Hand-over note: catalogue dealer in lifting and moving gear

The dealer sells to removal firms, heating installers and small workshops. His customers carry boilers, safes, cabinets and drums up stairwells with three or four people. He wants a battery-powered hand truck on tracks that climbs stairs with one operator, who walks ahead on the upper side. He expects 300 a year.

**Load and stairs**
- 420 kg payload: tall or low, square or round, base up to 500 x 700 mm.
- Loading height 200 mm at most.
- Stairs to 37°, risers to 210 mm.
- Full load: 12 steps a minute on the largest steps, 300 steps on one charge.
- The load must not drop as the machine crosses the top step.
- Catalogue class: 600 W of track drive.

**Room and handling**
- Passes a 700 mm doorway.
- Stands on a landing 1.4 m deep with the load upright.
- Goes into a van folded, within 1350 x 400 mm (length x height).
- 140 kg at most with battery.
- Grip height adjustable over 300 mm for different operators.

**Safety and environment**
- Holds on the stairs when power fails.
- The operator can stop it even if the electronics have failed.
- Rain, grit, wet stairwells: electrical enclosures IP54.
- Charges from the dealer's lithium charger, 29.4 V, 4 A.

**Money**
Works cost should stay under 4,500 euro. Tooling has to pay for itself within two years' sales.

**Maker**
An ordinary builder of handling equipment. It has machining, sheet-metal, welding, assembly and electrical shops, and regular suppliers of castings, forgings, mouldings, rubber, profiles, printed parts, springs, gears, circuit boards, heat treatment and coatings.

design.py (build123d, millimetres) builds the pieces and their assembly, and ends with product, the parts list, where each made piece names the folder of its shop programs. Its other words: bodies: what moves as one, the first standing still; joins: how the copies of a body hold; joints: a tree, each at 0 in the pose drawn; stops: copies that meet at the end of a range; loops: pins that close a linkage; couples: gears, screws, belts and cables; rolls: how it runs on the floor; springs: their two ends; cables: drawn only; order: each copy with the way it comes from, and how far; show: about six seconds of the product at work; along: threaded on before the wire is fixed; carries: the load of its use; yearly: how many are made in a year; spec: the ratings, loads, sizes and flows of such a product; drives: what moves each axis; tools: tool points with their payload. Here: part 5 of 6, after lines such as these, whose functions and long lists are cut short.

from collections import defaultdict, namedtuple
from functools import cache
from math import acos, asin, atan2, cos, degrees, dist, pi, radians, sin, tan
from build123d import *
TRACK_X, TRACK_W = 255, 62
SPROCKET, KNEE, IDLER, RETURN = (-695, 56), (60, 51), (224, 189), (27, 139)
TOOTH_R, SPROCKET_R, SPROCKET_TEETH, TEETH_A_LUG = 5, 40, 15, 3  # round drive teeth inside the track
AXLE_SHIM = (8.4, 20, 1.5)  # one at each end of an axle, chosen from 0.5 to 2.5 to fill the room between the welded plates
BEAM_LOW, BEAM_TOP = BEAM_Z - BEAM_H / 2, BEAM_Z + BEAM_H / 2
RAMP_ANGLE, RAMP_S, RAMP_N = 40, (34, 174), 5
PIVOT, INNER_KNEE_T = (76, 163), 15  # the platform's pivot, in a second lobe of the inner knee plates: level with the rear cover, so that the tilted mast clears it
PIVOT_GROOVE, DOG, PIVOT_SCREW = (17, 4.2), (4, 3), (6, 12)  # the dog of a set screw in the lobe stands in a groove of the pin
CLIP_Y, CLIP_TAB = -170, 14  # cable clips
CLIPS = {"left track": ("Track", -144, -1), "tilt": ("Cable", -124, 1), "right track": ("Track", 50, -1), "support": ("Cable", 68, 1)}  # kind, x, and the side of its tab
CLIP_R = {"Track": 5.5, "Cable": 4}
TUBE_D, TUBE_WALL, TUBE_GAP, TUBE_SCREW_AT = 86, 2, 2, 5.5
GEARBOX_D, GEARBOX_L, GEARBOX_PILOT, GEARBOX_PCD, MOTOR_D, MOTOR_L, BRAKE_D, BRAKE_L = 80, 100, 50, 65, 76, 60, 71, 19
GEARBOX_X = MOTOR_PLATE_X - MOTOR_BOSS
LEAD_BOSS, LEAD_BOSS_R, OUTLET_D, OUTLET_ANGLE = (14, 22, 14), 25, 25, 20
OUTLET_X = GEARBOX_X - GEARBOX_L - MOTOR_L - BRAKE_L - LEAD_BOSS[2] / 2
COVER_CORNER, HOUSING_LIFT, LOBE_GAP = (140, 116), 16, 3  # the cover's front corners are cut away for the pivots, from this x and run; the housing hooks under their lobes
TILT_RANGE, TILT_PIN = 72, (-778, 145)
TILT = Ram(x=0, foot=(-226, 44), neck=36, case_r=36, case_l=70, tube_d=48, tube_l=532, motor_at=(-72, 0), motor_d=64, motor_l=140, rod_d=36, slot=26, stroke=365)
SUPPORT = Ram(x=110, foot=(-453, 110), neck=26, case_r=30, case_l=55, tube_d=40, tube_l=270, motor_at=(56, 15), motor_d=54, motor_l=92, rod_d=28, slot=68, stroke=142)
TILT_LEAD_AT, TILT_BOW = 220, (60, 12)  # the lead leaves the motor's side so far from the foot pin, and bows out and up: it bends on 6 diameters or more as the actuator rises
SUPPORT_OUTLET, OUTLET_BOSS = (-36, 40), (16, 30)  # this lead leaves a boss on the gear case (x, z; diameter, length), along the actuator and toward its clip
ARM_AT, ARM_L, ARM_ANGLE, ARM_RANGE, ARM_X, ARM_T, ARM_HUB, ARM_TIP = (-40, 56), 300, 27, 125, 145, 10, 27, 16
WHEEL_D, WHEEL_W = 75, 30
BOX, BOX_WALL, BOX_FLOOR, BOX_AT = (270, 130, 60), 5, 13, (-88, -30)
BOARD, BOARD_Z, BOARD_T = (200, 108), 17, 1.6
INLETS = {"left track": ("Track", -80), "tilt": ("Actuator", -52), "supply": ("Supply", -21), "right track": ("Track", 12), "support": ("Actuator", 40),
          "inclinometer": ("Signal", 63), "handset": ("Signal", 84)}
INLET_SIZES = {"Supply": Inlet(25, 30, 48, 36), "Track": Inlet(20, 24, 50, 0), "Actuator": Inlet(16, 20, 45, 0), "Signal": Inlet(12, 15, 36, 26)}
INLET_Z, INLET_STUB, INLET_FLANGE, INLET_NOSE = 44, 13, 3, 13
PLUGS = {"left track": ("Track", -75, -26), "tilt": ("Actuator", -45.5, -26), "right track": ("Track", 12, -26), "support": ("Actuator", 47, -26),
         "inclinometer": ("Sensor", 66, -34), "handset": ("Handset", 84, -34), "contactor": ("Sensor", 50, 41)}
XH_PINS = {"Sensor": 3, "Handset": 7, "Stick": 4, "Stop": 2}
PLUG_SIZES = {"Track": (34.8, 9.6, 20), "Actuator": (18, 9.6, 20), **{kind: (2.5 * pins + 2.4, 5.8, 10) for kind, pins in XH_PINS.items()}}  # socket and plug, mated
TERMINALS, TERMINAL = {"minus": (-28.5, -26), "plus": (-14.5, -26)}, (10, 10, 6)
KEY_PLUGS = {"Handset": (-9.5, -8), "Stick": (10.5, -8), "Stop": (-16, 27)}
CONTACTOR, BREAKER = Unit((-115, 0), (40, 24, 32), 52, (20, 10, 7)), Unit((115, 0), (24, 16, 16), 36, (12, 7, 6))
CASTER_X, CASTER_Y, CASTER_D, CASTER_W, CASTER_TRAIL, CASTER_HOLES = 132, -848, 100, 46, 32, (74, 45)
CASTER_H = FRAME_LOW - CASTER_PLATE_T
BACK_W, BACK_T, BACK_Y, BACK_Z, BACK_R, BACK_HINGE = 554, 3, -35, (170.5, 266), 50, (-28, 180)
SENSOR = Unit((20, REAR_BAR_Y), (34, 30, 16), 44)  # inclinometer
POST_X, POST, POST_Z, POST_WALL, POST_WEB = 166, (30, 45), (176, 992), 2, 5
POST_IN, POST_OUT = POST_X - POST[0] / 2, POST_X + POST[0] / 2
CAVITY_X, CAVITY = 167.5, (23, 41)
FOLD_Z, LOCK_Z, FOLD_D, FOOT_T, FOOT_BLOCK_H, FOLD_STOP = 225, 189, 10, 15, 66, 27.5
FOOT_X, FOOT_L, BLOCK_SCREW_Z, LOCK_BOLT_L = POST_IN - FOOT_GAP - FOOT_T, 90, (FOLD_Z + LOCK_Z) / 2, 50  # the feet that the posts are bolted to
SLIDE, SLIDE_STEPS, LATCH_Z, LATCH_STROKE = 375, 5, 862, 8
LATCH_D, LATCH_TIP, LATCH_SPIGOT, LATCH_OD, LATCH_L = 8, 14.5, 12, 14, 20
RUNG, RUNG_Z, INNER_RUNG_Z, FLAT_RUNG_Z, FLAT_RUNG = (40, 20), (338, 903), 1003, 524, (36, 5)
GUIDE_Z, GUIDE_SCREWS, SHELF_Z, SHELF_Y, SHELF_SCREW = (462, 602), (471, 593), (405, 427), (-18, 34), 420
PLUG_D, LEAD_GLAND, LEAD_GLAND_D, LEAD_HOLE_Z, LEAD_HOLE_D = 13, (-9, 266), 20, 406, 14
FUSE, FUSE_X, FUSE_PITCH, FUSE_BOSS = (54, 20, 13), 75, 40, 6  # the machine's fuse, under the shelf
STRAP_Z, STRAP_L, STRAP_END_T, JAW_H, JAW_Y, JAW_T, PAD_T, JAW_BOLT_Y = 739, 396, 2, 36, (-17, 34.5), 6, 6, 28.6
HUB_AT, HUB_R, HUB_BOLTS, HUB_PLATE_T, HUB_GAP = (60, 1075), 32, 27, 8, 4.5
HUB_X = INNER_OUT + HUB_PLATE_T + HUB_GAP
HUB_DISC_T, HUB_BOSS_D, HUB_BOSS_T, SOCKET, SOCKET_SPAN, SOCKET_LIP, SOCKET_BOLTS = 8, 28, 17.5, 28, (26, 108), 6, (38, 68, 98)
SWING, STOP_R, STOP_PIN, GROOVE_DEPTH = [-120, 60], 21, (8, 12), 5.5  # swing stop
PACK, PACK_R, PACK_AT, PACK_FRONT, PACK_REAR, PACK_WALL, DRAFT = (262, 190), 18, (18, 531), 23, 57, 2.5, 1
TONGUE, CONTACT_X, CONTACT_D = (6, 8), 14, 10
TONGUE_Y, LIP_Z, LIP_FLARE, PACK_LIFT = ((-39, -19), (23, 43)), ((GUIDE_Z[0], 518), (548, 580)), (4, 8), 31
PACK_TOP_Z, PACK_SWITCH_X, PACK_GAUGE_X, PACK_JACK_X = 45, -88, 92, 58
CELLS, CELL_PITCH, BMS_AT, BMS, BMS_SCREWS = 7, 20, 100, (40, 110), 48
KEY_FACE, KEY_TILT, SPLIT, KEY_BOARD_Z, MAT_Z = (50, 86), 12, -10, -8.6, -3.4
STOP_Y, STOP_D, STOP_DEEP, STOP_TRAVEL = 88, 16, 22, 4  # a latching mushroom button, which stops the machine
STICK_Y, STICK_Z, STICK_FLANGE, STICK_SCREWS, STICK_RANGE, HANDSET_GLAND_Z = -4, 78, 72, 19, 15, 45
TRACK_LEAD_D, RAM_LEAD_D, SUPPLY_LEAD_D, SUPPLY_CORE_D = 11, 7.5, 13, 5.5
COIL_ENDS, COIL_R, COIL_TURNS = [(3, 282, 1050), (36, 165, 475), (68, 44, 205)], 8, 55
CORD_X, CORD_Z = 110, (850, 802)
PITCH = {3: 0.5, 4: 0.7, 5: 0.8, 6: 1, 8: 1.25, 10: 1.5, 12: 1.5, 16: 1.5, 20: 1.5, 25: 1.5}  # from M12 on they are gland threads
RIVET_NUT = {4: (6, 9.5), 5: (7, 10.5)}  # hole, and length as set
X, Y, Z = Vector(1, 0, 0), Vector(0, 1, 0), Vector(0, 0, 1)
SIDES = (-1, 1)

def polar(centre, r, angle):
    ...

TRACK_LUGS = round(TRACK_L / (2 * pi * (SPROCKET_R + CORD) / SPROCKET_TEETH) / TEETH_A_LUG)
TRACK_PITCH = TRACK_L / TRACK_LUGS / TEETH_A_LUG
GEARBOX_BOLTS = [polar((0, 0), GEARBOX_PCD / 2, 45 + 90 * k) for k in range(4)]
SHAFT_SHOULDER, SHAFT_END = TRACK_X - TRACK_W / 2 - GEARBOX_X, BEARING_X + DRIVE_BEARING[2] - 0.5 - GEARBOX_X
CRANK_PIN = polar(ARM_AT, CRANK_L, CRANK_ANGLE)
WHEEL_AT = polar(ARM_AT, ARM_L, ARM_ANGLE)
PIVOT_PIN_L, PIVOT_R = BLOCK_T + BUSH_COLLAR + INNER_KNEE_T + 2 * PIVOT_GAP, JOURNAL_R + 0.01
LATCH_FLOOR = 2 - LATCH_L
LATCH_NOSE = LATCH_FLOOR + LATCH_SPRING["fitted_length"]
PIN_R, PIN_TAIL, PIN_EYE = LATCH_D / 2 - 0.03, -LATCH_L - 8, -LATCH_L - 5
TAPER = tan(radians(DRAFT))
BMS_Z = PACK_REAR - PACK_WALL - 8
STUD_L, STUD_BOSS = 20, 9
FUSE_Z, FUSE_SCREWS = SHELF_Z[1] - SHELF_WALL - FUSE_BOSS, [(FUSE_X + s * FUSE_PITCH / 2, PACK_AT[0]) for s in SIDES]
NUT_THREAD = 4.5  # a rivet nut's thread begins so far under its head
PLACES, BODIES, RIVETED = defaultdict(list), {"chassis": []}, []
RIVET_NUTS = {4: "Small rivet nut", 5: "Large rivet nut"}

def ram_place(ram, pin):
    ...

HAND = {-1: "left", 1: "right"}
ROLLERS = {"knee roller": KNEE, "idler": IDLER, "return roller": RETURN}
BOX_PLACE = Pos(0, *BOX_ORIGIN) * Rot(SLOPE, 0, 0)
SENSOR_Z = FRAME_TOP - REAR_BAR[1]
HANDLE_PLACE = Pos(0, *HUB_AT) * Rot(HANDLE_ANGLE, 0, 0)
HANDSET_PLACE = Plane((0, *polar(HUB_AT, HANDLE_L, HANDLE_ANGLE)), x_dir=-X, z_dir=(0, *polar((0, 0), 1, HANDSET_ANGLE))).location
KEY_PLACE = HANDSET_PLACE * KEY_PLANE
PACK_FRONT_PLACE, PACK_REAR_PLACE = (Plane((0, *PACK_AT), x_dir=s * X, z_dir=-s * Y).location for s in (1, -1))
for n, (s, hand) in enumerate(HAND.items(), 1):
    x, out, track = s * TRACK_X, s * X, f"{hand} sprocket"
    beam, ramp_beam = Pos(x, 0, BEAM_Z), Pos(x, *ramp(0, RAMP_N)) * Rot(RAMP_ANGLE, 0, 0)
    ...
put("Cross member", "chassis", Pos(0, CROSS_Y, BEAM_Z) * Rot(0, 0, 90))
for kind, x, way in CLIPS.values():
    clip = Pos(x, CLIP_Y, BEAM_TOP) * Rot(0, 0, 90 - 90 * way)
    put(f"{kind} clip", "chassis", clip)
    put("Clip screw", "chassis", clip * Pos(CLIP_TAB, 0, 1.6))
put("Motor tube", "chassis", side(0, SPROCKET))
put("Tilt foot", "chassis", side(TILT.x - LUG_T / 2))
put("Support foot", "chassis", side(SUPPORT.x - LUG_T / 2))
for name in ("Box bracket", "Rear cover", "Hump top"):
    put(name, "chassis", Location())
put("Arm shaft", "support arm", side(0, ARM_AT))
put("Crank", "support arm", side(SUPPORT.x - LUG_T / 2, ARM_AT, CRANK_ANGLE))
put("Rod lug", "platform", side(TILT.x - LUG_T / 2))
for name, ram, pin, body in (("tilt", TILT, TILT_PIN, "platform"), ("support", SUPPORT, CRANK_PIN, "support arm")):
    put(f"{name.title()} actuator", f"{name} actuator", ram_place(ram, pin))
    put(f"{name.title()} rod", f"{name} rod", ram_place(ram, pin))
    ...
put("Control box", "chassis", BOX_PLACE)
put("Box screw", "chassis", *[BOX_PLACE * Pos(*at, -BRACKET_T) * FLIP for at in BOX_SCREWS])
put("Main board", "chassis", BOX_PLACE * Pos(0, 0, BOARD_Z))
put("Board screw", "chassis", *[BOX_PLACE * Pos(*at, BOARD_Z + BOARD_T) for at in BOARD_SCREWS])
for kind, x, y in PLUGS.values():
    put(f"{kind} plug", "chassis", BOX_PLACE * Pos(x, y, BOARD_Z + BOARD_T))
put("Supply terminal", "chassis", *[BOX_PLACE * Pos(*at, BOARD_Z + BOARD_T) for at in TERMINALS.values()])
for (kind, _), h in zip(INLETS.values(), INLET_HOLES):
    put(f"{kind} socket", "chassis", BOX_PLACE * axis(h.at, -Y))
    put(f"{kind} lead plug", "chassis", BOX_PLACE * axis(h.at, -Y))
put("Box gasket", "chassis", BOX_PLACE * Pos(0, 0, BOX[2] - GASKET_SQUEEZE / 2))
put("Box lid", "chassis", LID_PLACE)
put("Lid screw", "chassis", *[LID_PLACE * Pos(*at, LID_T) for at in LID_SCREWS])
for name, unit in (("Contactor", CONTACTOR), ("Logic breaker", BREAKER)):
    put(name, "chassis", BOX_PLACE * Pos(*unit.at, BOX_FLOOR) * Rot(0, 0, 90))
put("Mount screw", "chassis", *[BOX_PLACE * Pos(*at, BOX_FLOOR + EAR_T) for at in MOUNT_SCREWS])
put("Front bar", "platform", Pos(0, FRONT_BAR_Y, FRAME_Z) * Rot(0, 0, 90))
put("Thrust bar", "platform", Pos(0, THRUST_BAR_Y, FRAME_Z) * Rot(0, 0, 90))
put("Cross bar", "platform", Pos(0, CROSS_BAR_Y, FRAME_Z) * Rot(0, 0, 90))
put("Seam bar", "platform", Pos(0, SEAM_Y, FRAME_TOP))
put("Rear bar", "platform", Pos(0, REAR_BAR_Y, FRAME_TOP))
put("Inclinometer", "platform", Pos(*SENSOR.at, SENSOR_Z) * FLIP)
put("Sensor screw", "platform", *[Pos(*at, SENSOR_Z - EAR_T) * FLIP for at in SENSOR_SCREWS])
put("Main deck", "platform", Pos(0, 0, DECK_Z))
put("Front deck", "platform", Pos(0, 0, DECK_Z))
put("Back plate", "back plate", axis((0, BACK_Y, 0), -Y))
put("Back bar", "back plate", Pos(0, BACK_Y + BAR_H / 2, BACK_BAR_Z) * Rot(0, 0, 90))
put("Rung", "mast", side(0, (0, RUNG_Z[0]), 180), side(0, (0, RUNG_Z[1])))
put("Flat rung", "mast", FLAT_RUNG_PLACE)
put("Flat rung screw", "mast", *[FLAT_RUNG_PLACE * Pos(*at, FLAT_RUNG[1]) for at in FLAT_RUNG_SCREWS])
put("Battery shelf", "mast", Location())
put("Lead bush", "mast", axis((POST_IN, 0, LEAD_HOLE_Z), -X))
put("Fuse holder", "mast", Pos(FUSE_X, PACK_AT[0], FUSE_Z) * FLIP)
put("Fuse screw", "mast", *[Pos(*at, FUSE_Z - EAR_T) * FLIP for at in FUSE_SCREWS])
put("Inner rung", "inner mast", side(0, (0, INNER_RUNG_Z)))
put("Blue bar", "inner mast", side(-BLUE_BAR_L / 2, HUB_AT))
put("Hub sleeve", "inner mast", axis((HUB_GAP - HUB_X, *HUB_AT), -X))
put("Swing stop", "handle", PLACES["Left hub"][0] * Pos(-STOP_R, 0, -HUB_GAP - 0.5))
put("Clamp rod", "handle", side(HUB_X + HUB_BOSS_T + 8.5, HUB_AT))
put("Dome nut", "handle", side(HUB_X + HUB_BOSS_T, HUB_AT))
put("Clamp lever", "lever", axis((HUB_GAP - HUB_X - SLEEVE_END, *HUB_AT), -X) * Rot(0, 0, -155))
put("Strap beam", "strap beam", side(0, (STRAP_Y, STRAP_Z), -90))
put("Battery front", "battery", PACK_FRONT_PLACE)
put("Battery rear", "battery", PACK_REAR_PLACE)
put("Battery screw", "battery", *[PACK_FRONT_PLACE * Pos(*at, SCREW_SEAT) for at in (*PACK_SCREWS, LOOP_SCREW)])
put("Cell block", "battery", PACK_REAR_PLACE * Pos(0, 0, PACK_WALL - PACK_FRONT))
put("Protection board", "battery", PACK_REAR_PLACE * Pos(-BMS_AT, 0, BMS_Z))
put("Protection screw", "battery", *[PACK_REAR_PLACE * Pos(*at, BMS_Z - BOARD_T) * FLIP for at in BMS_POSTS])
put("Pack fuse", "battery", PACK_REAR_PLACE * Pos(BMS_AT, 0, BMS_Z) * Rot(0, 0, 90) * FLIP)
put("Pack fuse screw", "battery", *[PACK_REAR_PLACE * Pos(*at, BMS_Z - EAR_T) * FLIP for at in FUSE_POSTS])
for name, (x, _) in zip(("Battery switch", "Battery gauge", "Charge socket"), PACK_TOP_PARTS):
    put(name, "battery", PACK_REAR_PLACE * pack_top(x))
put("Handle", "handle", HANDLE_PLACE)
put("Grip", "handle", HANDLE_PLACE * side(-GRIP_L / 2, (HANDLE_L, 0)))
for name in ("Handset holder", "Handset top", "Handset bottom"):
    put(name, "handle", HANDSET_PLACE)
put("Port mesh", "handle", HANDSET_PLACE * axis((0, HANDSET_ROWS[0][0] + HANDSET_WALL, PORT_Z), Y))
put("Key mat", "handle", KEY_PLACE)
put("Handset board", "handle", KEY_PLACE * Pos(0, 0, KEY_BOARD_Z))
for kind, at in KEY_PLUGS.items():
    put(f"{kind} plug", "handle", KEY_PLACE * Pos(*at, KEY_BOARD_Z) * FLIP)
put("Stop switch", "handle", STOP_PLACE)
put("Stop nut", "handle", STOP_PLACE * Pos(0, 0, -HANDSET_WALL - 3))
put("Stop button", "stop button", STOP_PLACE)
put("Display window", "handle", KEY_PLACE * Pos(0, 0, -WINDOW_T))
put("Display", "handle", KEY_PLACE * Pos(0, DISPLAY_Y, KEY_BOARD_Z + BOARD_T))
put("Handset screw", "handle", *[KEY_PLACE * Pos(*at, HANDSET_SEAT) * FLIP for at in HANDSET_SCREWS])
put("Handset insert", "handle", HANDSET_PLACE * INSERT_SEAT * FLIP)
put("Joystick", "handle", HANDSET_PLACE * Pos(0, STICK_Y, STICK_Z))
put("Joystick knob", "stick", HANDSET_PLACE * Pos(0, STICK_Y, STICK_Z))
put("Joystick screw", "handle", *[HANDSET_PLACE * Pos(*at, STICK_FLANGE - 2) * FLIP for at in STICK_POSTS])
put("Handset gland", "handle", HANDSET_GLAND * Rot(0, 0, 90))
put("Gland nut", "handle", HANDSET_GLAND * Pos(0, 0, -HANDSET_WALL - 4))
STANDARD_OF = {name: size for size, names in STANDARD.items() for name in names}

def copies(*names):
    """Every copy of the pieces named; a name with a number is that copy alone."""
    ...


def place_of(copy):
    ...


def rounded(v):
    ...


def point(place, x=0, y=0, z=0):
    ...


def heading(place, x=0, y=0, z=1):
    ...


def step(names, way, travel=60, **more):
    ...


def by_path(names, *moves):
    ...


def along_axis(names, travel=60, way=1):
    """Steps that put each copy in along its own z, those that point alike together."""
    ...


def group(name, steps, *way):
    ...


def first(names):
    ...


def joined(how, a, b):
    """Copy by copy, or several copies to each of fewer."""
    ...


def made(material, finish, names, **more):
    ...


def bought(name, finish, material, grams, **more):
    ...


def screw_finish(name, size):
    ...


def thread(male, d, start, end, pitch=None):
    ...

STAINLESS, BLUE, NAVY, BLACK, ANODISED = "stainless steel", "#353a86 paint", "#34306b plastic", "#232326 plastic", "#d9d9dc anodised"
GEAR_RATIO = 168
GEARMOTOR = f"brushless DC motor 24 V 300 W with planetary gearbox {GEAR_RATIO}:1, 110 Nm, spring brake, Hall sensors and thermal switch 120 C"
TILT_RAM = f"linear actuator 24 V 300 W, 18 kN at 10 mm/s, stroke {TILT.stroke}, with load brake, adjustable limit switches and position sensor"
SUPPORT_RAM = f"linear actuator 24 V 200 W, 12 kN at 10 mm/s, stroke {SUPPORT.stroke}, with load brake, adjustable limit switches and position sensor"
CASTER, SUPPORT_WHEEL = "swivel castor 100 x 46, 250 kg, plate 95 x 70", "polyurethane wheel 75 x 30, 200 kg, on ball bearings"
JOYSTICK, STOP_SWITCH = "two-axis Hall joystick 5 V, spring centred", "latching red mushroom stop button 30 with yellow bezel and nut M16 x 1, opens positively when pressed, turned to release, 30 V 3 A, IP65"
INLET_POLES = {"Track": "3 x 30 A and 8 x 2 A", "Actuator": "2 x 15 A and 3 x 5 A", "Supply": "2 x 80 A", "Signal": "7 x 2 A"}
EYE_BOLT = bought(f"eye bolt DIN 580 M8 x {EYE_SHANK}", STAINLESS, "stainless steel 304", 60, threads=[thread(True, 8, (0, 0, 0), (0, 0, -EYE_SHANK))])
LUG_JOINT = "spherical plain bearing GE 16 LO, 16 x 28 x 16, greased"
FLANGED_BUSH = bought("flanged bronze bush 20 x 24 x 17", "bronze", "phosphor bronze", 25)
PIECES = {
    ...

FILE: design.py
    **made("steel DC01", BLUE, "Left guard, Right guard, Hood top, Hood cheek, Inner cheek, Rear cover, Hump top, Hump cheek"),
    **made("aluminium 6061-T6", "aluminium", "Roller, Sprocket, End plate, Control box, Foot block, Post core, Left bracket, Right bracket, Left hub"),
    **made("aluminium 6061-T6", "aluminium", "Right hub", threads=[thread(False, 8, (0, 0, 0), (0, 0, HUB_BOSS_T))]),
    **made("aluminium 5052-H32", "aluminium", "Box lid"),
    **made("aluminium 6061-T6", BLUE, "Motor plate, Motor tube"),
    **made("aluminium 6061-T6", "#26264f anodised", "Clamp jaw"),
    **made("aluminium 6063-T6", ANODISED, "Outer post, Inner post, Rung, Inner rung, Strap beam, Flat rung, Corner bracket"),
    **made("aluminium 6063-T6", "#3c62c4 anodised", "Blue bar"),
    **made("acetal (POM)", "#e6e4de plastic", "Long wear strip, Ramp wear strip"),
    **made("foam", "black rubber", "Box gasket"),  # closed-cell EPDM sponge, soft enough to seal under the lid's long sides
    **made("rubber EPDM", "#4a3cb4 plastic", "Grip"),
    **made("silicone", "#55565a plastic", "Key mat"),
    **made("ABS V0", NAVY, "Battery front, Battery rear, Battery shelf"),
    **made("TPE", NAVY, "Post cap"),
    **made("acetal (POM)", NAVY, "Left guide, Right guide"),
    **made("PA12", "#3c55a8 plastic", "Post bush, Post slider, Clamp pad, Keyed pad"),
    **made("PA12", BLACK, "Handset top, Handset bottom, Handset holder"),
    **made("acrylic", "clear", "Display window"),
    **made("FR4", "green", "Main board, Handset board"),
    **{name: {"bought": size, **screw_finish(name, size)} for name, size in STANDARD_OF.items()},
    **{f"{name} bearing {part}": {"bought": size} for name, size in (("Roller", "BEARING 6004"), ("Drive", "BEARING 6005")) for part in ("inner", "outer")},
    "Gearbox": bought(GEARMOTOR, "steel", "steel", 1900, threads=[thread(False, 6, (*at, 0), (*at, -12)) for at in GEARBOX_BOLTS]),
    "Drive motor": bought(GEARMOTOR, "black paint", "steel", 1050),
    "Motor rotor": bought(GEARMOTOR, "steel", "steel", 500),
    "Drive brake": bought(GEARMOTOR, "zinc steel", "steel", 480),
    "Drive shaft": bought(GEARMOTOR, "steel", "steel", 1550, threads=[thread(False, 5, (0, 0, SHAFT_END), (0, 0, SHAFT_END - 16))]),
    "Key": bought("parallel key DIN 6885 A 8 x 7 x 50", "steel", "steel C45", 21),
    "Tilt actuator": bought(TILT_RAM, "black paint", "aluminium", 5800),
    "Tilt rod": bought(TILT_RAM, STAINLESS, "stainless steel 304", 1800),
    "Support actuator": bought(SUPPORT_RAM, "black paint", "aluminium", 3200),
    "Support rod": bought(SUPPORT_RAM, STAINLESS, "stainless steel 304", 850),
    "Support wheel": bought(SUPPORT_WHEEL, "#55565a plastic", "TPU", 220),
    "Wheel sleeve": bought(SUPPORT_WHEEL, "zinc steel", "steel", 40),
    "Caster top": bought(CASTER, "zinc steel", "steel", 250),
    "Caster fork": bought(CASTER, "zinc steel", "steel", 480),
    "Caster wheel": bought(CASTER, "#52525f plastic", "TPU", 380),
    "Block bush": FLANGED_BUSH, "Pivot bush": FLANGED_BUSH,
    "Lug bearing": bought(LUG_JOINT, "blackened steel", "bearing steel 100Cr6", 16),
    "Lug ball": bought(LUG_JOINT, "blackened steel", "bearing steel 100Cr6", 19),
    "Pivot screw": bought("set screw with dog point ISO 4028 M{}x{}".format(*PIVOT_SCREW), STAINLESS, "stainless steel 304", 2,
                          threads=[thread(True, PIVOT_SCREW[0], (0, 0, 0), (0, 0, DOG[1] - PIVOT_SCREW[1]))]),
    "Axle shim": bought("shim washer {} x {} x {}".format(*AXLE_SHIM), STAINLESS, "stainless steel 304", 3),
    "Pivot shim": bought("shim ring DIN 988 20 x 28 x 1", STAINLESS, "stainless steel 304", 2),
    "Eye bolt": EYE_BOLT, "Beam eye": EYE_BOLT,
    "Clamp lever": bought("adjustable clamp lever 65, M8", "black paint", "zinc", 70, threads=[thread(False, 8, (0, 0, 0), (0, 0, 15))]),
    "Hole plug": bought("rubber blanking plug 13", "#e6e4de plastic", "rubber EPDM", 1),
    # The cloth lets the teeth slide on the strips with a friction of 0.3.
    "Track": bought(f"endless rubber track belt {TRACK_W} wide, {TRACK_LUGS * TEETH_A_LUG} cloth-faced teeth at {TRACK_PITCH:.1f} pitch, aramid cords of 40 kN", "black rubber", "rubber NR", 2330),
    **{name: bought(f"rivet nut M{d} with small countersunk head", STAINLESS, "stainless steel 304", d - 3, set=True,
                    threads=[thread(False, d, (0, 0, -NUT_THREAD), (0, 0, -RIVET_NUT[d][1]))]) for d, name in RIVET_NUTS.items()},
    "Tube plug": bought("ribbed tube plug 22 x 1.5", BLACK, "LDPE", 3),

    "Lead bush": bought(f"cable bush 12 x {LEAD_HOLE_D}", BLACK, "PA6", 1),
    "Lead gland": bought("cable gland M20 x 1.5, nickel-plated brass", "chrome", "brass", 35, threads=[thread(True, LEAD_GLAND_D, (0, 0, 0), (0, 0, -8))]),
    "Blanking plug": bought("screw plug M20 x 1.5", "#e6e4de plastic", "PA6", 3, threads=[thread(True, LEAD_GLAND_D, (0, 0, 0), (0, 0, -6))]),
    **{f"{kind} clip": bought(f"cable clip (P-clip) {2 * r:g}", BLACK, "PA6", 1) for kind, r in CLIP_R.items()},
    **{f"{kind} socket": bought(f"keyed round panel socket M{size.thread}, {INLET_POLES[kind]}, IP67", BLACK, "PA6", size.d,
                                threads=[thread(True, size.thread, (0, 0, 0), (0, 0, -7)), thread(True, size.thread, (0, 0, INLET_FLANGE), (0, 0, INLET_NOSE))]) for kind, size in INLET_SIZES.items()},
    **{f"{kind} lead plug": bought(f"keyed round {'angled ' * bool(size.rise)}plug with screw ring M{size.thread} and cable grip, {INLET_POLES[kind]}, IP67", BLACK, "PA6", 2 * size.d,
                                   threads=[thread(False, size.thread, (0, 0, INLET_FLANGE + 1), (0, 0, INLET_NOSE))]) for kind, size in INLET_SIZES.items()},
    "Track plug": bought("keyed connector Mini-Fit 2 x 8, socket and plug, 13 A a pin", "#e6e4de plastic", "PA6", 12),
    "Actuator plug": bought("keyed connector Mini-Fit 2 x 4, socket and plug, 13 A a pin", "#e6e4de plastic", "PA6", 7),
    "Supply terminal": bought("solder-in screw terminal M5, 85 A, with ring lug and screw", "zinc steel", "brass", 9),
    **{f"{kind} plug": bought(f"keyed connector JST XH {pins} pins, socket and plug, 3 A", "#e6e4de plastic", "PA6", 1) for kind, pins in XH_PINS.items()},
    "Grommet": bought(f"slit rubber grommet {TRACK_LEAD_D} x {OUTLET_D}", "black rubber", "rubber EPDM", 4),
    "Gland nut": bought("gland lock nut M12 x 1.5", BLACK, "PA6", 1, threads=[thread(False, 12, (0, 0, 0), (0, 0, 4))]),
    "Contactor": bought("power relay 24 V 100 A", BLACK, "PA6", 80),
    "Logic breaker": bought("self-resetting circuit breaker 32 V 3 A", BLACK, "PA6", 12),
    "Fuse holder": bought("MIDI fuse 70 A in holder", BLACK, "PA6", 40),
    "Pack fuse": bought("MIDI fuse 100 A in holder", BLACK, "PA6", 40),
    "Inclinometer": bought("inclination sensor 5 V, analogue", BLACK, "aluminium", 50),
    "Cell block": bought("lithium battery pack 7S7P of 18650 cells in sleeves and holders, 25.9 V 17.5 Ah, with thermistor", "#3f8f5a plastic", "PVC", 2400),
    "Protection board": bought("battery protection board (BMS) 7S 80 A with balancing", "green", "FR4", 80),
    "Battery switch": bought("snap-in latching push switch 14, 24 V 1 A", BLACK, "PA6", 6),
    "Battery gauge": bought("snap-in voltage display 14, 24 V", BLACK, "PC", 5),
    "Charge socket": bought("snap-in charging socket 12, 30 V 5 A", BLACK, "PA6", 5),
    "Contact socket": bought("power contact socket 6 mm, 80 A", "brass", "brass", 8),
    "Contact pin": bought("power contact pin 6 mm, 80 A, with M8 stud", "brass", "brass", 14, threads=[thread(True, 8, (0, 0, -STUD_BOSS), (0, 0, -STUD_L))]),
    "Display": bought("OLED display module 3.3 to 5 V, I2C", "#15181c plastic", "glass", 6),
    "Port mesh": bought("self-adhesive acoustic mesh 10, water-repellent polyester, IP54", BLACK, "fabric", 0.1),
    "Stop switch": bought(STOP_SWITCH, "#e6b800 plastic", "PA6", 12, threads=[thread(True, STOP_D, (0, 0, 0), (0, 0, -8), 1)]),
    "Stop nut": bought(STOP_SWITCH, BLACK, "PA6", 1, threads=[thread(False, STOP_D, (0, 0, 0), (0, 0, 3), 1)]),
    "Stop button": bought(STOP_SWITCH, "#c0281e plastic", "PA6", 6),
    "Joystick": bought(JOYSTICK, BLACK, "PA6", 55),
    "Joystick knob": bought(JOYSTICK, BLACK, "PA6", 15),
}

MAIN_PLUGS, HANDSET_PLUGS = "Track plug, Actuator plug, Supply terminal, Sensor plug, Handset plug-1", "Handset plug-2, Stick plug, Stop plug"

# The chassis and the platform frame are TIG welded, the support arm and the rear housing MAG welded.
# Screws without a lock nut go in with thread locker, but for those that the user turns: lock bolts, clamp screws and lever.
JOINS = [
    *joined("weld", "Nose block", "Track beam"), *joined("weld", "Idler plate", "Ramp beam"), *joined("weld", "Tension lug", "Idler plate"),
    *(j for beam in ("Track beam", "Ramp beam") for plates in ("Left knee plate, Right knee plate", "Inner knee plate") for j in joined("weld", plates, beam)),
    *(j for part in copies("Track beam", "Inner knee plate") for j in joined("weld", "Cross member", part)),
    *joined("weld", "Tilt foot, Support foot, Box bracket, Spacer tube", "Cross member"),
    *joined("weld", "Hood cheek", "Hood top"), *joined("weld", "Inner cheek", "Hood top"), *joined("weld", "Inner cheek, Hump cheek", "Rear cover"), *joined("weld", "Hump cheek", "Hump top"),
    *joined("weld", "Support arm, Crank", "Arm shaft"),
    *(j for rail in copies("Rail") for j in joined("weld", "Front bar, Thrust bar, Cross bar, Seam bar", rail)),
    *joined("weld", "Caster plate, Thrust bar", "Front bar"), *joined("weld", "Caster plate, Rod lug", "Thrust bar"),
    *joined("weld", "Pivot lug", "Rail"), *joined("weld", "Mast foot", "Rail"), *joined("weld", "Mast foot", "Rear bar"), *joined("weld", "Back ear, Back bar", "Back plate"),
    *joined("press", "Roller bearing inner", "Roller axle"), *joined("press", "Roller bearing outer", "Roller"),
    *joined("press", "Block bush", "Bearing block"), *joined("press", "Pivot bush", "Pivot lug"), *joined("press", "Lug bearing", "Tilt foot, Rod lug, Support foot, Crank"),
    *joined("press", "Latch housing", "Outer post"), *joined("press", "Hub sleeve", "Left bracket"), *joined("press", "Swing stop", "Left hub"),
    *joined("press", "Inner dowel", "Nose block"), *joined("press", "Outer dowel", "Nose block"),
    *joined("glue", "Port mesh, Display window, Stop switch, Handset bottom", "Handset top"),  # the last three with a bead of silicone, which seals them
    *RIVETED,
    *joined("press", "Hole plug", "Outer post"), *joined("press", "Post cap", "Inner post"),
    *joined("press", "Tube plug", "Handle"), *joined("press", "Lead bush", "Outer post-2"), *joined("glue", "Grip", "Handle"), *joined("clamp", "Holder strap", "Grip"),
    *joined("press", "Dock insert", "Left guide, Right guide"), *joined("press", "Pad insert", "Clamp pad-1, Keyed pad-1, Clamp pad-2, Keyed pad-2"),
    *joined("press", "Holder insert", "Handset holder"), *joined("press", "Handset insert", "Handset bottom"),
    *joined("solder", MAIN_PLUGS, "Main board"), *joined("solder", HANDSET_PLUGS, "Handset board"), *joined("solder", "Display", "Handset board"),
    *joined("snap", "Battery switch, Battery gauge, Charge socket", "Battery rear"),
    *joined("glue", "Battery front", "Battery rear"), *(j for shell in ("Battery front", "Battery rear") for j in joined("glue", "Contact socket", shell)),
    *joined("snap", "Handset bottom", "Handset holder"),
]


def joint(name, kind, on, moves, at, way, span=None, **more):
    return {"name": name, "type": kind, "on": on, "moves": moves, "at": rounded(at), "axis": rounded(way), **({"range": span} if span else {}), **more}


def both(name, value):
    return {f"{hand} {name}": value for hand in HAND.values()}


UNLOCKED, LEVER_OPEN = round(360 * LOCK_BOLT_L / PITCH[FOLD_D]), 4 * 360
STRAP_TRAVEL = [round(PACK_AT[1] + PACK[1] / 2 - (JAW_Y[1] - PACK_AT[0]) * TAPER - STRAP_Z + RUNG[0] / 2, 2), LATCH_Z - LATCH_OD / 2 - STRAP_Z - JAW_H / 2]
PACK_GUIDED = LIP_Z[0][1] - LIP_FLARE[1] - PACK_AT[1] - TONGUE_Y[0][0]  # from there on the lips flare, and let the battery go
STICK = HANDSET_PLACE * Pos(0, STICK_Y, STICK_Z)
JOINTS = [
    joint("tilt", "hinge", "chassis", "platform", (0, *PIVOT), -X, [0, TILT_RANGE]),
    joint("support", "hinge", "chassis", "support arm", (0, *ARM_AT), -X, [0, ARM_RANGE]),
    joint("back plate", "hinge", "platform", "back plate", (0, *BACK_HINGE), X, [0, 90], holds_by=["Wave washer-1", "Back ear-1"]),
    # The mast folds forward over the back plate, once both lock bolts are out.
    joint("fold", "hinge", "platform", "mast", (0, 0, FOLD_Z), X, [0, 90], after={"back plate": 90, **both("lock", UNLOCKED)}, holds_by=["Lock bolt-1", "Outer post-1"]),
    joint("mast slide", "slide", "mast", "inner mast", (CAVITY_X, 0, LATCH_Z), Z, [0, SLIDE], after=both("latch pin", LATCH_STROKE), holds_by=["Latch pin-1", "Inner post-1"]),
    joint("lever", "screw", "handle", "lever", (-HUB_X, *HUB_AT), -X, [0, 3600], pitch=PITCH[8], comes_out=True),
    # With the lever slack, the handle is pushed to the right, out of the teeth, and swung in steps of 15 degrees.
    joint("handle", "turn-slide", "inner mast", "handle", (0, *HUB_AT), X, {"slide": [0, HUB_GAP], "turn": SWING},
          after={"lever": LEVER_OPEN, "handle.slide": HUB_GAP, "strap beam": STRAP_TRAVEL[0]}, holds_by=["Right hub-1", "Right bracket-1"]),
    joint("strap beam", "slide", "mast", "strap beam", (POST_X, 0, STRAP_Z), Z, STRAP_TRAVEL, holds_by=["Clamp pad-1", "Outer post-1"]),
    joint("battery", "slide", "mast", "battery", (0, *PACK_AT), Z, [0, PACK_GUIDED], lifts_off=True),
    joint("stop", "slide", "handle", "stop button", point(KEY_PLACE, y=STOP_Y), heading(KEY_PLACE, z=-1), [0, STOP_TRAVEL], holds_by=["Stop button-1", "Stop switch-1"]),
    joint("stick", "ball", "handle", "stick", STICK.position, heading(STICK), [-STICK_RANGE, STICK_RANGE], holds_by=["Joystick knob-1", "Joystick-1"]),
]
STOPS = [{"joint": j, "at": at, "between": pair} for j, at, pair in (
    ("back plate", 0, ["Back plate-1", "Mast foot-1"]), ("back plate", 90, ["Back plate-1", "Main deck-1"]),
    ("fold", 0, ["Outer post-1", "Fold stop-1"]), ("fold", 90, ["Outer post-1", "Fold stop-1"]),
    ("mast slide", 0, ["Inner rung-1", "Post bush-1"]), ("mast slide", SLIDE, ["Slide stop-1", "Slide stop screw-1"]),
    *(("handle.turn", end, ["Swing stop-1", "Left bracket-1"]) for end in SWING),
    ("handle.slide", 0, ["Right hub-1", "Right bracket-1"]), ("handle.slide", HUB_GAP, ["Left hub-1", "Left bracket-1"]),
    ("strap beam", STRAP_TRAVEL[0], ["Strap beam-1", "Battery rear-1"]), ("strap beam", STRAP_TRAVEL[1], ["Clamp jaw-2", "Latch housing-1"]),
    ("battery", 0, ["Contact socket-1", "Contact pin-1"]), ("stop", STOP_TRAVEL, ["Stop button-1", "Stop switch-1"]))]
LOOPS, COUPLES, SPRINGS = [], [], []
for name, ram, pin, body in (("tilt", TILT, TILT_PIN, "platform"), ("support", SUPPORT, CRANK_PIN, "support arm")):
    JOINTS += [joint(f"{name} swivel", "hinge", "chassis", f"{name} actuator", (ram.x, *ram.foot), X),
               joint(f"{name} stroke", "slide", f"{name} actuator", f"{name} rod", (ram.x, *pin), heading(ram_place(ram, pin)))]
    LOOPS.append({"between": [f"{name} rod", body], "at": [ram.x, *pin], "axis": [1, 0, 0]})
for n, (s, hand) in enumerate(HAND.items(), 1):
    JOINTS += [joint(f"{hand} track", "hinge", "chassis", f"{hand} sprocket", (s * TRACK_X, *SPROCKET), X),
               joint(f"{hand} rotor", "hinge", "chassis", f"{hand} rotor", (s * (GEARBOX_X - GEARBOX_L - MOTOR_L / 2), *SPROCKET), X),
               joint(f"{hand} support wheel", "hinge", "support arm", f"{hand} support wheel", (s * (ARM_X + ARM_T + WHEEL_W / 2), *WHEEL_AT), X),
               joint(f"{hand} caster", "hinge", "platform", f"{hand} caster", (s * CASTER_X, CASTER_Y, CASTER_H - 12), Z),
               joint(f"{hand} caster wheel", "hinge", f"{hand} caster", f"{hand} caster wheel", (s * CASTER_X, CASTER_Y + CASTER_TRAIL, CASTER_D / 2), X)]
    COUPLES.append({"follows": f"{hand} rotor", "drive": f"{hand} track", "ratio": GEAR_RATIO, "between": [f"Motor rotor-{n}", f"Drive shaft-{n}"], "unit": True})
    for k, (name, at) in enumerate(ROLLERS.items()):
        JOINTS.append(joint(f"{hand} {name}", "hinge", "chassis", f"{hand} {name}", (s * TRACK_X, *at), X))
        COUPLES.append({"follows": f"{hand} {name}", "drive": f"{hand} track", "between": [f"Roller-{3 * n - 2 + k}", f"Sprocket-{n}"], "belt": f"Track-{n}", **({"crossed": True} if at == RETURN else {})})
    pin, seat = f"{hand} latch pin", place_of(f"Latch housing-{n}")
    JOINTS += [joint(pin, "slide", "mast", pin, seat.position, -s * X, [0, LATCH_STROKE]),
               joint(f"{hand} lock", "screw", "platform", f"{hand} lock bolt", (s * POST_IN, 0, LOCK_Z), s * X, [0, UNLOCKED], pitch=PITCH[FOLD_D], comes_out=True)]
    STOPS += [{"joint": pin, "at": at, "between": [f"{part}-{n}", f"Latch housing-{n}"]} for at, part in ((0, "Latch clip"), (LATCH_STROKE, "Latch pin"))]
    SPRINGS.append({"copy": f"Latch spring-{n}", "from": ["mast", point(seat, z=LATCH_FLOOR)], "to": [pin, point(seat, z=LATCH_NOSE)]})

# On 37 degrees, 530 kg and the cloth's friction ask 95 Nm of each track. The tilt actuator's lever is shortest with the platform closed, 171:
# there 420 kg in the middle of the deck ask 2410 Nm, or 14.1 of its 18 kN, and the load may stand 160 further forward.
# The support actuator's is 72 where the wheels lift the loaded machine off the floor, with 440 to 760 Nm, and 35 at the end of the swing, where they ask 270.
# Its 12 kN give 480 Nm stowed, 860 from 30 to 82 degrees and 420 at the end: the drive is rated at the least of these.
DRIVES = [*({"joint": f"{hand} track", "by": [f"Drive motor-{n}", f"Motor rotor-{n}"], "rated": 110, "peak": 170, "speed": 107, "brake": True} for n, hand in enumerate(HAND.values(), 1)),
          {"joint": "tilt", "by": ["Tilt actuator-1", "Tilt rod-1"], "rated": 3050, "peak": 3050, "speed": 1.8, "brake": True},
          {"joint": "support", "by": ["Support actuator-1", "Support rod-1"], "rated": 420, "peak": 860, "speed": 8, "brake": True}]


# Supply: the battery gives 25.9 V (21 to 29.4) and 80 A: its plus pole through its own 100 A fuse, its minus pole through its protection board, to the dock's two contacts.
#   The machine's 70 A fuse sits at the dock; 10 mm2 cores run down the right post.
#   Drive rail   25.9 V, 53 A rated, 71 A peak with all four drives: supply socket, 100 A contactor, terminals J1 and J9 of the main board, four bridges.
#                235 ohms charge its capacitors, and the controller closes the contactor once their voltage has settled.
#   Logic rail   25.9 V, 3 A: from the contactor's supply stud through the 3 A breaker to J2; it feeds the 5 V converter and the stop switch.
#   Safe rail    25.9 V, 1.3 A: the logic rail behind the stop switch; it alone feeds the contactor's coil (Q3), both brakes and the charging resistors.
#   5 V rail     1 A from U12: both controllers, Hall sensors, position sensors, inclinometer, joystick and display.
# Left track     brushless motor 16 A, 25 A peak, three-phase bridge U1 U2 U3; brake 0.5 A, Q1; three Hall sensors, which commutate it and count its turns;
#                thermal switch, at which the controller ends the climb; 3 x 2.5 + 8 x 0.25 mm2 to J3.
# Tilt           actuator 12.5 A, bridge U4 U5, whose current tells the load's moment; limit switches in its motor leads; position sensor; 2 x 1.5 + 3 x 0.25 mm2 to J4.
# Right track    as the left: bridge U6 U7 U8, brake Q2, lead to J5. A bridge shuts off by itself when its lead is shorted.
# Support wheels actuator 8.5 A, bridge U9 U10; limit switches in its motor leads; position sensor; 2 x 1.5 + 3 x 0.25 mm2 to J6.
# Inclinometer   analogue input; 3 core cable to J7.
# Handset        5 V, RS-485, the enable line and the stop loop in the 7 core coiled cable, from J8 to the handset board's J1; the joystick goes to its J2, the stop switch to J4.
# Stop           the red mushroom button latches and opens the safe rail: the contactor drops and the brakes shut, whatever the controllers do. So does a broken cable.
# Dead man       contactor and brakes return through Q4. The monoflop U14 holds it on only while pulses come on the enable line; a line stuck high or low drops it in 50 ms.

def via(body, *points, at=Location()):
    """Points of a cable on one body; one of six numbers also gives its direction."""
    return [[body, point(at, *p[:3]), *([heading(at, *p[3:])] if p[3:] else [])] for p in points]


def cable(d, *stretches, finish="black rubber"):
    return {"d": d, "finish": finish, "through": [p for stretch in stretches for p in stretch]}


def to_plug(name):
    """The end of a lead, in its plug on the control box."""
    kind, x = INLETS[name]
    _, d, length, rise = INLET_SIZES[kind]
    end = (x, d / 2 - BOX[1] / 2 - length, INLET_Z + rise, 0, 0, -1) if rise else (x, -BOX[1] / 2 - length, INLET_Z, 0, 1, 0)
    return via("chassis", end, at=BOX_PLACE)


def clipped(name):
    """Through its clip, over the arm's shaft and to its plug."""
    (kind, x, _), inlet = CLIPS[name], INLETS[name][1]
    return via("chassis", *[(x, CLIP_Y + end, BEAM_TOP + CLIP_R[kind] + 1, 0, 1, 0) for end in (-6, 6)], (inlet, ARM_AT[0], BEAM_TOP + 9, 0, 1, 0)) + to_plug(name)


def in_box(d, *points, **more):
    return cable(d, via("chassis", *points, at=BOX_PLACE), **more)


def socket_end(name, dx=0):
    return INLETS[name][1] + dx, INLET_STUB - BOX[1] / 2, INLET_Z, 0, 1, 0


def plug_top(name, dx=0):
    kind, x, y = PLUGS[name]
    return x + dx, y, BOARD_Z + BOARD_T + PLUG_SIZES[kind][2], 0, 0, -1


def terminal_top(pole):
    return *TERMINALS[pole], BOARD_Z + BOARD_T + TERMINAL[2] + 6


def on_stud(unit, j, way):
    """The lug on the front (-1) or rear stud of the contactor or the breaker; the core passes it along x."""
    pitch, d, high = unit.studs
    return unit.at[0] - (1 if unit.at[0] > 0 else -1) * d / 2, unit.at[1] + j * pitch / 2, BOX_FLOOR + unit.body[2] + high / 2, way, 0, 0


def motor_lead(s):
    """From its boss across the bore, and out through the grommet."""
    way = (0, *polar((0, 0), 1, s * OUTLET_ANGLE))
    return via("chassis", *[(s * OUTLET_X, *polar(SPROCKET, r, s * OUTLET_ANGLE), *way) for r in (LEAD_BOSS[0] / 2 - LEAD_BOSS_R, TUBE_D / 2 + 4)])


def coil(body, ends, r, turns):
    """Points of a coiled cable that hangs in a curve between two ends, drawn toward a third point."""
    (top, sag, foot), points = map(Vector, ends), []
    for k in range(4 * turns + 1):
        t = k / turns / 4
        along = ((1 - t) * (sag - top) + t * (foot - sag)).normalized()
        across = along.cross(X).normalized()
        out, on = (X, across, -X, -across)[k % 4], (across, -X, -across, X)[k % 4]
        points.append([body, rounded((1 - t) ** 2 * top + 2 * t * (1 - t) * sag + t * t * foot + r * out), rounded((on + 0.35 * along).normalized())])
    return points


def down_the_post(s):
    """One of the two supply cores, from under the shelf through the right post to its gland."""
    y, (low_y, low) = s * (SUPPLY_CORE_D / 2 + 0.1), LEAD_GLAND
    return via("mast", (POST_IN - 8, y, LEAD_HOLE_Z, 1, 0, 0), (POST_IN + 6, y, LEAD_HOLE_Z, 1, 0, 0), (POST_OUT - 6, y, LEAD_HOLE_Z - 18, 0, 0, -1), (POST_OUT - 6, low_y + y, low + 18, 0, 0, -1),
               (POST_IN + 6, low_y + y, low, -1, 0, 0), (GLAND_END, low_y + y, low, -1, 0, 0))


RED, GLAND_END = "#a02020 rubber", POST_IN - 27
KEY_PLUG_TOP, STUD_Z = KEY_BOARD_Z - PLUG_SIZES["Handset"][2], SHELF_Z[1] - STUD_L
FUSE_LEAD_Z, PACK_FUSE_Z = (base - FUSE[2] + 3.5 for base in (FUSE_Z, BMS_Z))
TILT_CASE, SUPPORT_CASE, EYE_X = ram_place(TILT, TILT_PIN), ram_place(SUPPORT, CRANK_PIN), -PIN_EYE
TILT_LEAD_X = TILT.motor_at[0] - TILT.motor_d / 2
CABLES = [
    cable(TRACK_LEAD_D, motor_lead(-1), via("chassis", (-64, -580, 40), (-140, -470, 52), (-158, -310, 70)), clipped("left track")),
    cable(TRACK_LEAD_D, motor_lead(1), via("chassis", (44, -570, 68), (52, -400, 58), (52, -270, 74)), clipped("right track")),
    cable(RAM_LEAD_D, via("tilt actuator", (TILT_LEAD_X, 0, TILT_LEAD_AT, -1, 0, 0), (TILT_LEAD_X - TILT_BOW[0], TILT_BOW[1], TILT_LEAD_AT - TILT_BOW[0], 0, 0.2, -1), at=TILT_CASE),
          clipped("tilt")),
    cable(RAM_LEAD_D, via("support actuator", (SUPPORT_OUTLET[0], 0, SUPPORT_OUTLET[1] + OUTLET_BOSS[1], 0, 0, 1), at=SUPPORT_CASE), via("chassis", (70, -290, 116, 0, 1, -0.1)), clipped("support")),
    cable(4, via("platform", (SENSOR.at[0], SENSOR.at[1] + SENSOR.body[1] / 2, SENSOR_Z - 9, 0, 1, 0), (10, -22, 150), (4, 4, 176), (24, 16, 204)), via("chassis", (52, 22, 180)),
          to_plug("inclinometer")),
    # The supply: from the dock's pins, the plus core through the fuse, and from the gland in one sheath, in a bow that gives both hinges their slack and passes in front of the hump
    cable(SUPPLY_CORE_D, via("mast", (CONTACT_X, PACK_AT[0], STUD_Z), (FUSE_X - FUSE[0] / 2, PACK_AT[0], FUSE_LEAD_Z, 1, 0, 0)), finish=RED),
    cable(SUPPLY_CORE_D, via("mast", (FUSE_X + FUSE[0] / 2, PACK_AT[0], FUSE_LEAD_Z, 1, 0, 0)), down_the_post(1), finish=RED),
    cable(SUPPLY_CORE_D, via("mast", (-CONTACT_X, PACK_AT[0], STUD_Z), (8, 0, LEAD_HOLE_Z + 2), (FUSE_X, -3, LEAD_HOLE_Z + 3)), down_the_post(-1)),
    cable(SUPPLY_LEAD_D, via("mast", (GLAND_END, *LEAD_GLAND, -1, 0, 0), (40, LEAD_GLAND[0], 262), (-32, -4, 256), (-62, 6, 220)), via("chassis", (-36, 18, 180)), to_plug("supply")),
    # In the control box: the supply through the contactor to the terminals, the logic feed through the breaker, the coil, and each socket's loose cores to its plug
    in_box(SUPPLY_CORE_D, socket_end("supply", -3), terminal_top("minus")),
    in_box(SUPPLY_CORE_D, socket_end("supply", 3), (-21, -30, 52), (-48, -12, 53), on_stud(CONTACTOR, -1, -1), finish=RED),
    in_box(SUPPLY_CORE_D, on_stud(CONTACTOR, 1, 1), (-44, 8, 44), (-17, -8, 42), terminal_top("plus"), finish=RED),
    in_box(4, (CONTACTOR.at[0] + 4, -7, on_stud(CONTACTOR, -1, 1)[2], 1, 0.4, 0), (-70, 0, 54), (40, 0, 48), on_stud(BREAKER, -1, 1), finish=RED),
    in_box(2, on_stud(BREAKER, 1, -1), (84, 20, 40), (56, 36, 42), plug_top("contactor", -2.5), finish=RED),
    in_box(3, (CONTACTOR.at[0] + CONTACTOR.body[1] / 2, 15, 38, 1, 0, 0), (-60, 38, 40), (30, 44, 42), plug_top("contactor", 1.5)),
    *(in_box(2.5, socket_end(name, dx), plug_top(name, spread * dx), finish=finish) for name, (kind, _) in INLETS.items() for spread in {"Track": [4], "Actuator": [2]}.get(kind, [])
      for dx, finish in ((-3, RED), (0, "white plastic"), (3, "black rubber"))),
    *(in_box(2.5, socket_end(name), plug_top(name), finish="white plastic") for name, (kind, _) in INLETS.items() if kind == "Signal"),
    cable(5, via("handle", (*KEY_PLUGS["Handset"], KEY_PLUG_TOP), at=KEY_PLACE),
          via("handle", (-3, 16, 42), (0, -24, HANDSET_GLAND_Z, 0, -1, 0), (0, -58, HANDSET_GLAND_Z, 0, -1, 0), at=HANDSET_PLACE), via("handle", (0, 284, 1075)),
          coil("mast", COIL_ENDS, COIL_R, COIL_TURNS), via("chassis", (79, 34, 170)), to_plug("handset")),
    cable(2, via("handle", (0, STICK_Y + 13, 56, 0, 1, 0), at=HANDSET_PLACE), via("handle", (*KEY_PLUGS["Stick"], KEY_PLUG_TOP), at=KEY_PLACE)),
    *(cable(1.4, via("handle", (2 * dx, STOP_Y - 7, -12, 0, -1, 0), (-13 + dx, 50, -13), (-16 + dx, 36, -20),
                     (KEY_PLUGS["Stop"][0] + dx, KEY_PLUGS["Stop"][1], KEY_PLUG_TOP), at=KEY_PLACE), finish=finish) for dx, finish in ((-1.25, RED), (1.25, "white plastic"))),
    # In the battery: the plus pole through the fuse to its contact; the minus pole and the balancing leads to the protection board, and from there to the minus contact, switch, gauge and charge socket.
    cable(SUPPLY_CORE_D, via("battery", (70, 52, -6, 1, 0, 0), (92, 58, 6), (BMS_AT, 52, 30), (BMS_AT, FUSE[0] / 2, PACK_FUSE_Z, 0, -1, 0), at=PACK_REAR_PLACE), finish=RED),
    cable(SUPPLY_CORE_D, via("battery", (BMS_AT, -FUSE[0] / 2, PACK_FUSE_Z, 0, -1, 0), (98, -54, 26), (86, -71, 2), (62, -73, -6, -1, 0, 0), (4, -73, -6, -1, 0, 0), (-CONTACT_X, -82, -4.5), at=PACK_REAR_PLACE), finish=RED),
    cable(3, via("battery", (-70, 0, 17, -1, 0, 0), (-82, 0, 29), (-88, 0, BMS_Z - 9), at=PACK_REAR_PLACE), finish="white plastic"),
    cable(SUPPLY_CORE_D, via("battery", (-70, -30, BMS_Z + 1, -1, 0, 0), (-75, -30, BMS_Z - 3), (-82, -30, BMS_Z - 6), at=PACK_REAR_PLACE)),
    cable(SUPPLY_CORE_D, via("battery", (-BMS_AT - 5, -38, BMS_Z - 9), (-96, -66, 29), (-62, -73, 26, 1, 0, 0), (-2, -73.5, 26, 1, 0, 0), (CONTACT_X, -82, 4.5), at=PACK_REAR_PLACE)),
    *(cable(1.6, via("battery", *[(x + dx, y, z - dx * (k > 0)) for k, (x, y, z) in enumerate(route)], (end + dx, 38, BMS_Z - 9), at=PACK_REAR_PLACE), finish=finish)
      for dx, finish in ((1, RED), (-1, "black rubber")) for end, route in ((-88, [(-PACK_SWITCH_X, 74, PACK_TOP_Z), (74, 73.5, 32), (0, 73, 28), (-70, 73.5, 28), (-84, 56, 28)]),
                                                                            (-108, [(-PACK_GAUGE_X, 78, PACK_TOP_Z), (-102, 64, 34), (-108, 50, 31)]),
                                                                            (-98, [(-PACK_JACK_X, 78, PACK_TOP_Z), (-72, 73.5, 38), (-92, 56, 33)]))),
    # Release cord: steel wire between the latch pins' eyes, in a blue sleeve.
    *(cable(1.2, via(f"{hand} latch pin", (s * (POST_IN - EYE_X), 0, LATCH_Z, 0, 0, -1)), via("mast", (s * CORD_X, 0, CORD_Z[0], -s, 0, -0.6)), finish="steel") for s, hand in HAND.items()),
    cable(6, via("mast", (-CORD_X, 0, CORD_Z[0], 1, 0, -1), (0, 0, CORD_Z[1], 1, 0, 0), (CORD_X, 0, CORD_Z[0], 1, 0, 1)), finish="#4a3cb4 plastic"),
]

UP_RAMP, RAMP_NORMAL, BOX_UP = (0, *polar((0, 0), 1, RAMP_ANGLE)), Vector(0, *polar((0, 0), 1, RAMP_ANGLE + 90)), heading(BOX_PLACE)
FACE, KEY_UP, BOX_OUT = Vector(heading(HANDSET_PLACE)), Vector(heading(KEY_PLACE)), Vector(heading(BOX_PLACE, 0, -1, 0))


def roller_steps(k):
    return group(f"roller {k}", [first(f"Roller axle-{k}"), step(f"Roller-{k}", X, 70), step(f"Roller bearing inner-{2 * k - 1}, Roller bearing outer-{2 * k - 1}", -X, 20),
                                 step(f"Roller bearing inner-{2 * k}, Roller bearing outer-{2 * k}", X, 20), *along_axis(f"Axle shim-{2 * k - 1}, Axle shim-{2 * k}", 5)],
                 ((0, *polar((0, 0), 1, -70)), UP_RAMP, Z)[(k - 1) % 3], 120)


def drive_steps(n, out):
    return group(f"drive {n}", [first(f"Gearbox-{n}, Drive motor-{n}, Motor rotor-{n}, Drive brake-{n}, Drive shaft-{n}"),
                                *group(f"motor plate {n}", [first(f"Motor plate-{n}"), step(f"Tube seal-{n}", -out, 10)], out, 130),
                                step(", ".join(f"Gearbox screw-{4 * n - k}" for k in range(4)), out, 40), step(f"Key-{n}", Y, 10)], out, 220)


def lug_step(k, way=X):
    return step(f"Lug bearing-{k}, Lug ball-{k}", way, 20)


def latch_steps(k, out):
    return group(f"latch {k}", [first(f"Latch housing-{k}"), step(f"Latch spring-{k}", out, 30), step(f"Latch pin-{k}", out, 50), step(f"Latch clip-{k}", -Y, 10)]) + [
        by_path(f"@latch {k}", -60 * out, 50 * Y)]

def rivet_steps(body):
    return along_axis(", ".join(nut for nut, *_ in RIVETED if nut in BODIES[body]), 12)


def clamp_steps(k):
    out = heading(place_of(f"Clamp jaw-{k}"), 1, 0, 0)
    pad = f"{'Clamp' if k % 2 else 'Keyed'} pad-{(k + 1) // 2}"
    return group(f"jaw {k}", [first(f"Clamp jaw-{k}"), *group(pad, [first(pad), step(f"Pad insert-{2 * k - 1}, Pad insert-{2 * k}", out, 10)], -Y),
                               step(f"Pad screw-{2 * k - 1}, Pad screw-{2 * k}", out, 15)]) + [by_path(f"@jaw {k}", 20 * Vector(out), 60 * Y)]


ORDER = [
    *group("chassis", [
        *(s for n, hand, out in ((1, "Left", -X), (2, "Right", X)) for s in group(f"side frame {n}", [
            first(f"Track beam-{n}"), step(f"Nose block-{n}", -Y), step(f"Inner knee plate-{n}", -out), step(f"Ramp beam-{n}", out, 90), step(f"{hand} knee plate-1", out),
            *(step(f"{name}-{2 * n - (k < 0)}", k * X) for k in SIDES for name in ("Idler plate", "Tension lug"))])),
        {"put": ["@side frame 1"]}, step("Cross member", X), step("@side frame 2", X), step("Tilt foot, Support foot", -Y), step("Box bracket", -Z), step("Spacer tube", -Z, 45),
        lug_step(1), lug_step(3), *along_axis("Outer dowel", 20), *rivet_steps("chassis")]),
    {"put": ["@chassis"]},
    step("Long wear strip", -Z, 30), step("Ramp wear strip", -RAMP_NORMAL, 30), *along_axis("Strip screw", 30),
    *(s for k in (1, 2, 4, 5) for s in roller_steps(k)),
    *along_axis("Tension block", 20), *along_axis("Idler screw", 35), *along_axis("Knee screw-1, Knee screw-3, Inner knee screw-1, Inner knee screw-3", 35),
    step("Tension nut", RAMP_NORMAL, 60), *along_axis("Tension screw", 50),
    # The drive unit goes in pushed together, and its screws draw the motor plates out to the nose blocks.
    *group("drive unit", [first("Motor tube"), *drive_steps(1, -X), *drive_steps(2, X), *along_axis("Grommet", 15)], -Y, 160),
    *along_axis("Inner dowel", 25, -1), *along_axis("Motor plate screw", 25), by_path("Tube screw", 70 * Y, 100 * Z), *along_axis("Sprocket", 90),
    {"put": copies("Track"), "in_place": "wound"},
    *roller_steps(3), *roller_steps(6), *along_axis("Knee screw-2, Knee screw-4, Inner knee screw-2, Inner knee screw-4", 35),
    *(s for n, out in ((1, -X), (2, X)) for s in group(f"end plate {n}", [first(f"End plate-{n}"), step(f"Drive bearing inner-{n}, Drive bearing outer-{n}", out, 20)], out, 30)),
    *along_axis("End plate screw", 35), *along_axis("Shaft washer", 10), *along_axis("Shaft screw", 20),
    *group("support arm", [first("Arm shaft"), step("Crank", X, 120), step("Support arm-1", -X), step("Support arm-2", X), lug_step(4, -X),
                           *(s for n, out in ((1, -X), (2, X)) for s in (step(f"Support wheel-{n}, Wheel sleeve-{n}", out, 20),
                                                                         *group(f"block {n}", [first(f"Bearing block-{n}"), step(f"Block bush-{n}", -out, 20)], out, 30))),
                           *along_axis("Wheel bolt"), *along_axis("Wheel nut", 15)]),
    step("@support arm", Z, 260), *along_axis("Block screw"),
    *group("control box", [first("Control box"), *group("main board", [first("Main board"), step(MAIN_PLUGS, BOX_UP, 10)], BOX_UP),
                           *along_axis("Board screw"), *along_axis("Contactor, Logic breaker"), *along_axis("Mount screw"),
                           *along_axis(", ".join(f"{kind} socket" for kind in INLET_SIZES), 15), step("Box gasket", BOX_UP, 10), step("Box lid", BOX_UP, 30), *along_axis("Lid screw", 15)], BOX_UP, 100),
    *along_axis("Box screw", 15), by_path("Track lead plug", 40 * BOX_OUT, 250 * Z), step("Track clip, Cable clip", Z, 20), *along_axis("Clip screw", 15),
    *group("rear housing", [first("Rear cover"), step("Hump cheek", Z), step("Hump top", Z),
                            *(s for n, out in ((1, -X), (2, X)) for s in group(f"hood {n}", [first(f"Hood top-{n}"), step(f"Inner cheek-{n}", -out), step(f"Hood cheek-{n}", out)], out)),
                            *along_axis("Cheek screw", 15), *along_axis("Cheek nut", 15)]),
    by_path("@rear housing", HOUSING_LIFT * RAMP_NORMAL, 220 * Z),
    *along_axis("Hood screw", 15), step("Left guard, Right guard", Z, 120), *along_axis("Guard screw", 15),
    step("Support actuator-1, Support rod-1", Z, 100), step("Tilt actuator-1, Tilt rod-1", Z, 120),
    step("Clevis pin-1, Clevis pin-3, Clevis pin-4", -X, 45), step("Clevis clip-1, Clevis clip-3, Clevis clip-4", Z, 30), by_path("Actuator lead plug", 35 * BOX_OUT, 250 * Z),
    *group("platform", [
        first("Rail-1"), step("Thrust bar, Cross bar, Seam bar", X), step("Rail-2", X), step("Front bar", -Y), step("Caster plate, Rod lug, Pivot lug, Mast foot", -Z), step("Rear bar", Z),
        *rivet_steps("platform"), *along_axis("Pivot bush", 20), lug_step(2), step("Foot shim-1", -X, 10), step("Foot shim-2", X, 10), *along_axis("Fold stop", 15),
        step("Inclinometer", -Z, 20), *along_axis("Sensor screw", 15),
        *(step(f"Caster top-{n}, Caster fork-{n}, Caster wheel-{n}", -Z, 20) for n in (1, 2)),
        *(by_path(f"Caster screw-{k}", -12 * Z, 60 * (Y if k % 2 == 0 else -Y), -150 * Z) for k in range(1, 9))], Z, 200),
    step("Pivot shim", Z, 60), *along_axis("Pivot pin", PIVOT_PIN_L + 1, -1), *along_axis("Pivot screw", 20), step("Clevis pin-2", -X, 45), step("Clevis clip-2", Z, 30),
    step("Main deck, Front deck", Z, 30), *along_axis("Deck screw", 15),
    *group("back plate", [first("Back plate"), step("Back ear, Back bar", Y, 20)], -Y, 40), step("Wave washer", Z, 100), *along_axis("Hinge screw", 30), *along_axis("Hinge nut", 15),
    *group("mast", [
        *group("dock", [first("Battery shelf"), step("Contact pin", Z, 25), step("Contact washer", -Z, 20), step("Contact nut", -Z, 20),
                        step("Fuse holder", -Z, 20), step("Fuse screw", -Z, 25)]),
        *(s for n, hand, out in ((1, "Left", -X), (2, "Right", X)) for s in (
            *group(f"guide {n}", [first(f"{hand} guide"), step(f"Dock insert-{2 * n - 1}, Dock insert-{2 * n}", out, 10)]),
            *group(f"post {n}", [first(f"Outer post-{n}"), *along_axis("Lead bush, Lead gland" if n == 2 else "Blanking plug", 10), step(f"Foot block-{n}", -Z, 70),
                                 step(f"Foot screw-{n}", -out, 15), step(f"@guide {n}", -out, 10),
                                 step(f"Dock screw-{2 * n - 1}, Dock screw-{2 * n}", out, 40)]))),
        *group("rungs", [first("Rung-1"), step("Corner bracket-1, Corner bracket-3", -Z, 10), step("Rung screw-1, Rung screw-3", -Z, 15)]),
        *group("top rung", [first("Rung-2"), step("Corner bracket-2, Corner bracket-4", Z, 10), step("Rung screw-2, Rung screw-4", Z, 15)]),
        {"put": ["@post 1"]}, step("@dock", X, 20), step("@rungs", X, 20), step("@top rung", X, 20), step("@post 2", X, 20), step("Shelf nut", -Z, 20),
        *along_axis("Shelf screw", 40), *along_axis("Post screw", 15), *along_axis("Port screw", 10),
        *along_axis("Hole plug", 5), step("Flat rung", -Y, 10), *along_axis("Flat rung screw", 15),
        *group("inner mast", [
            *(s for n, hand, out in ((1, "Left", -X), (2, "Right", X)) for s in group(f"inner post {n}", [
                first(f"Inner post-{n}"), step(f"Post bush-{n}", Z, 200), step(f"Post core-{n}", Z, 170), step(f"Post cap-{n}", Z, 30), step(f"Post slider-{n}", -Z, 20), step(f"Slide stop-{n}, Slider screw-{n}", -out, 15),
                step(f"{hand} bracket", out, 10), step(f"Bracket screw-{2 * n - 1}, Bracket screw-{2 * n}", -out, 35)])),
            {"put": ["@inner post 1"]}, step("Inner rung, Blue bar", X, 20), step("@inner post 2", X, 20), *along_axis("Inner rung screw", 40),
            *along_axis("Eye nut", 15), *along_axis("Eye bolt", 30)], Z, 600),
        *along_axis("Slide stop screw, Bush screw", 15), *latch_steps(1, -X), *latch_steps(2, X),
        step("Hub sleeve", -X, 10), *group("left hub", [first("Left hub"), step("Swing stop", X, 10)], -X, 30), step("Right hub", X, 10),
        *group("handle", [
            first("Handle"), {"put": ["Grip-1"], "along": "Handle-1"}, *along_axis("Tube plug", 15),
            *group("holder", [first("Handset holder"), *along_axis("Holder insert", 10)], FACE, 20), step("Holder strap", -FACE, 35), *along_axis("Holder screw", 10)], heading(HANDLE_PLACE, 0, 1, 0), 100),
        *along_axis("Handle screw", 40), *along_axis("Handle nut", 10), step("Clamp rod", -X, 450), *along_axis("Dome nut, Clamp lever", 20),
        *(s for k in (1, 2, 3, 4) for s in clamp_steps(k)), *along_axis("Clamp nut", 10), *along_axis("Clamp screw", 50)], Z, 120),
    *along_axis("Fold bolt", 70), by_path("Fold nut-1", 20 * X, 60 * Y), by_path("Fold nut-2", -20 * X, 60 * Y), *along_axis("Lock washer", 5), *along_axis("Lock bolt", LOCK_BOLT_L + 5),
    step("Strap beam", Y, 20), *along_axis("Beam screw", 35), step("Beam end-1", -X, 10), step("Beam end-2", X, 10), *along_axis("Beam eye", 30),
    *group("battery", [first("Battery rear"), *along_axis("Battery switch, Battery gauge, Charge socket", 25), step("Protection board, Pack fuse", -Y), *along_axis("Protection screw, Pack fuse screw"),
                       step("Cell block, Contact socket", -Y, 80), step("Battery front", -Y, 40), *along_axis("Battery screw", 35)]),
    by_path("@battery", PACK_LIFT * Z, 120 * Y),
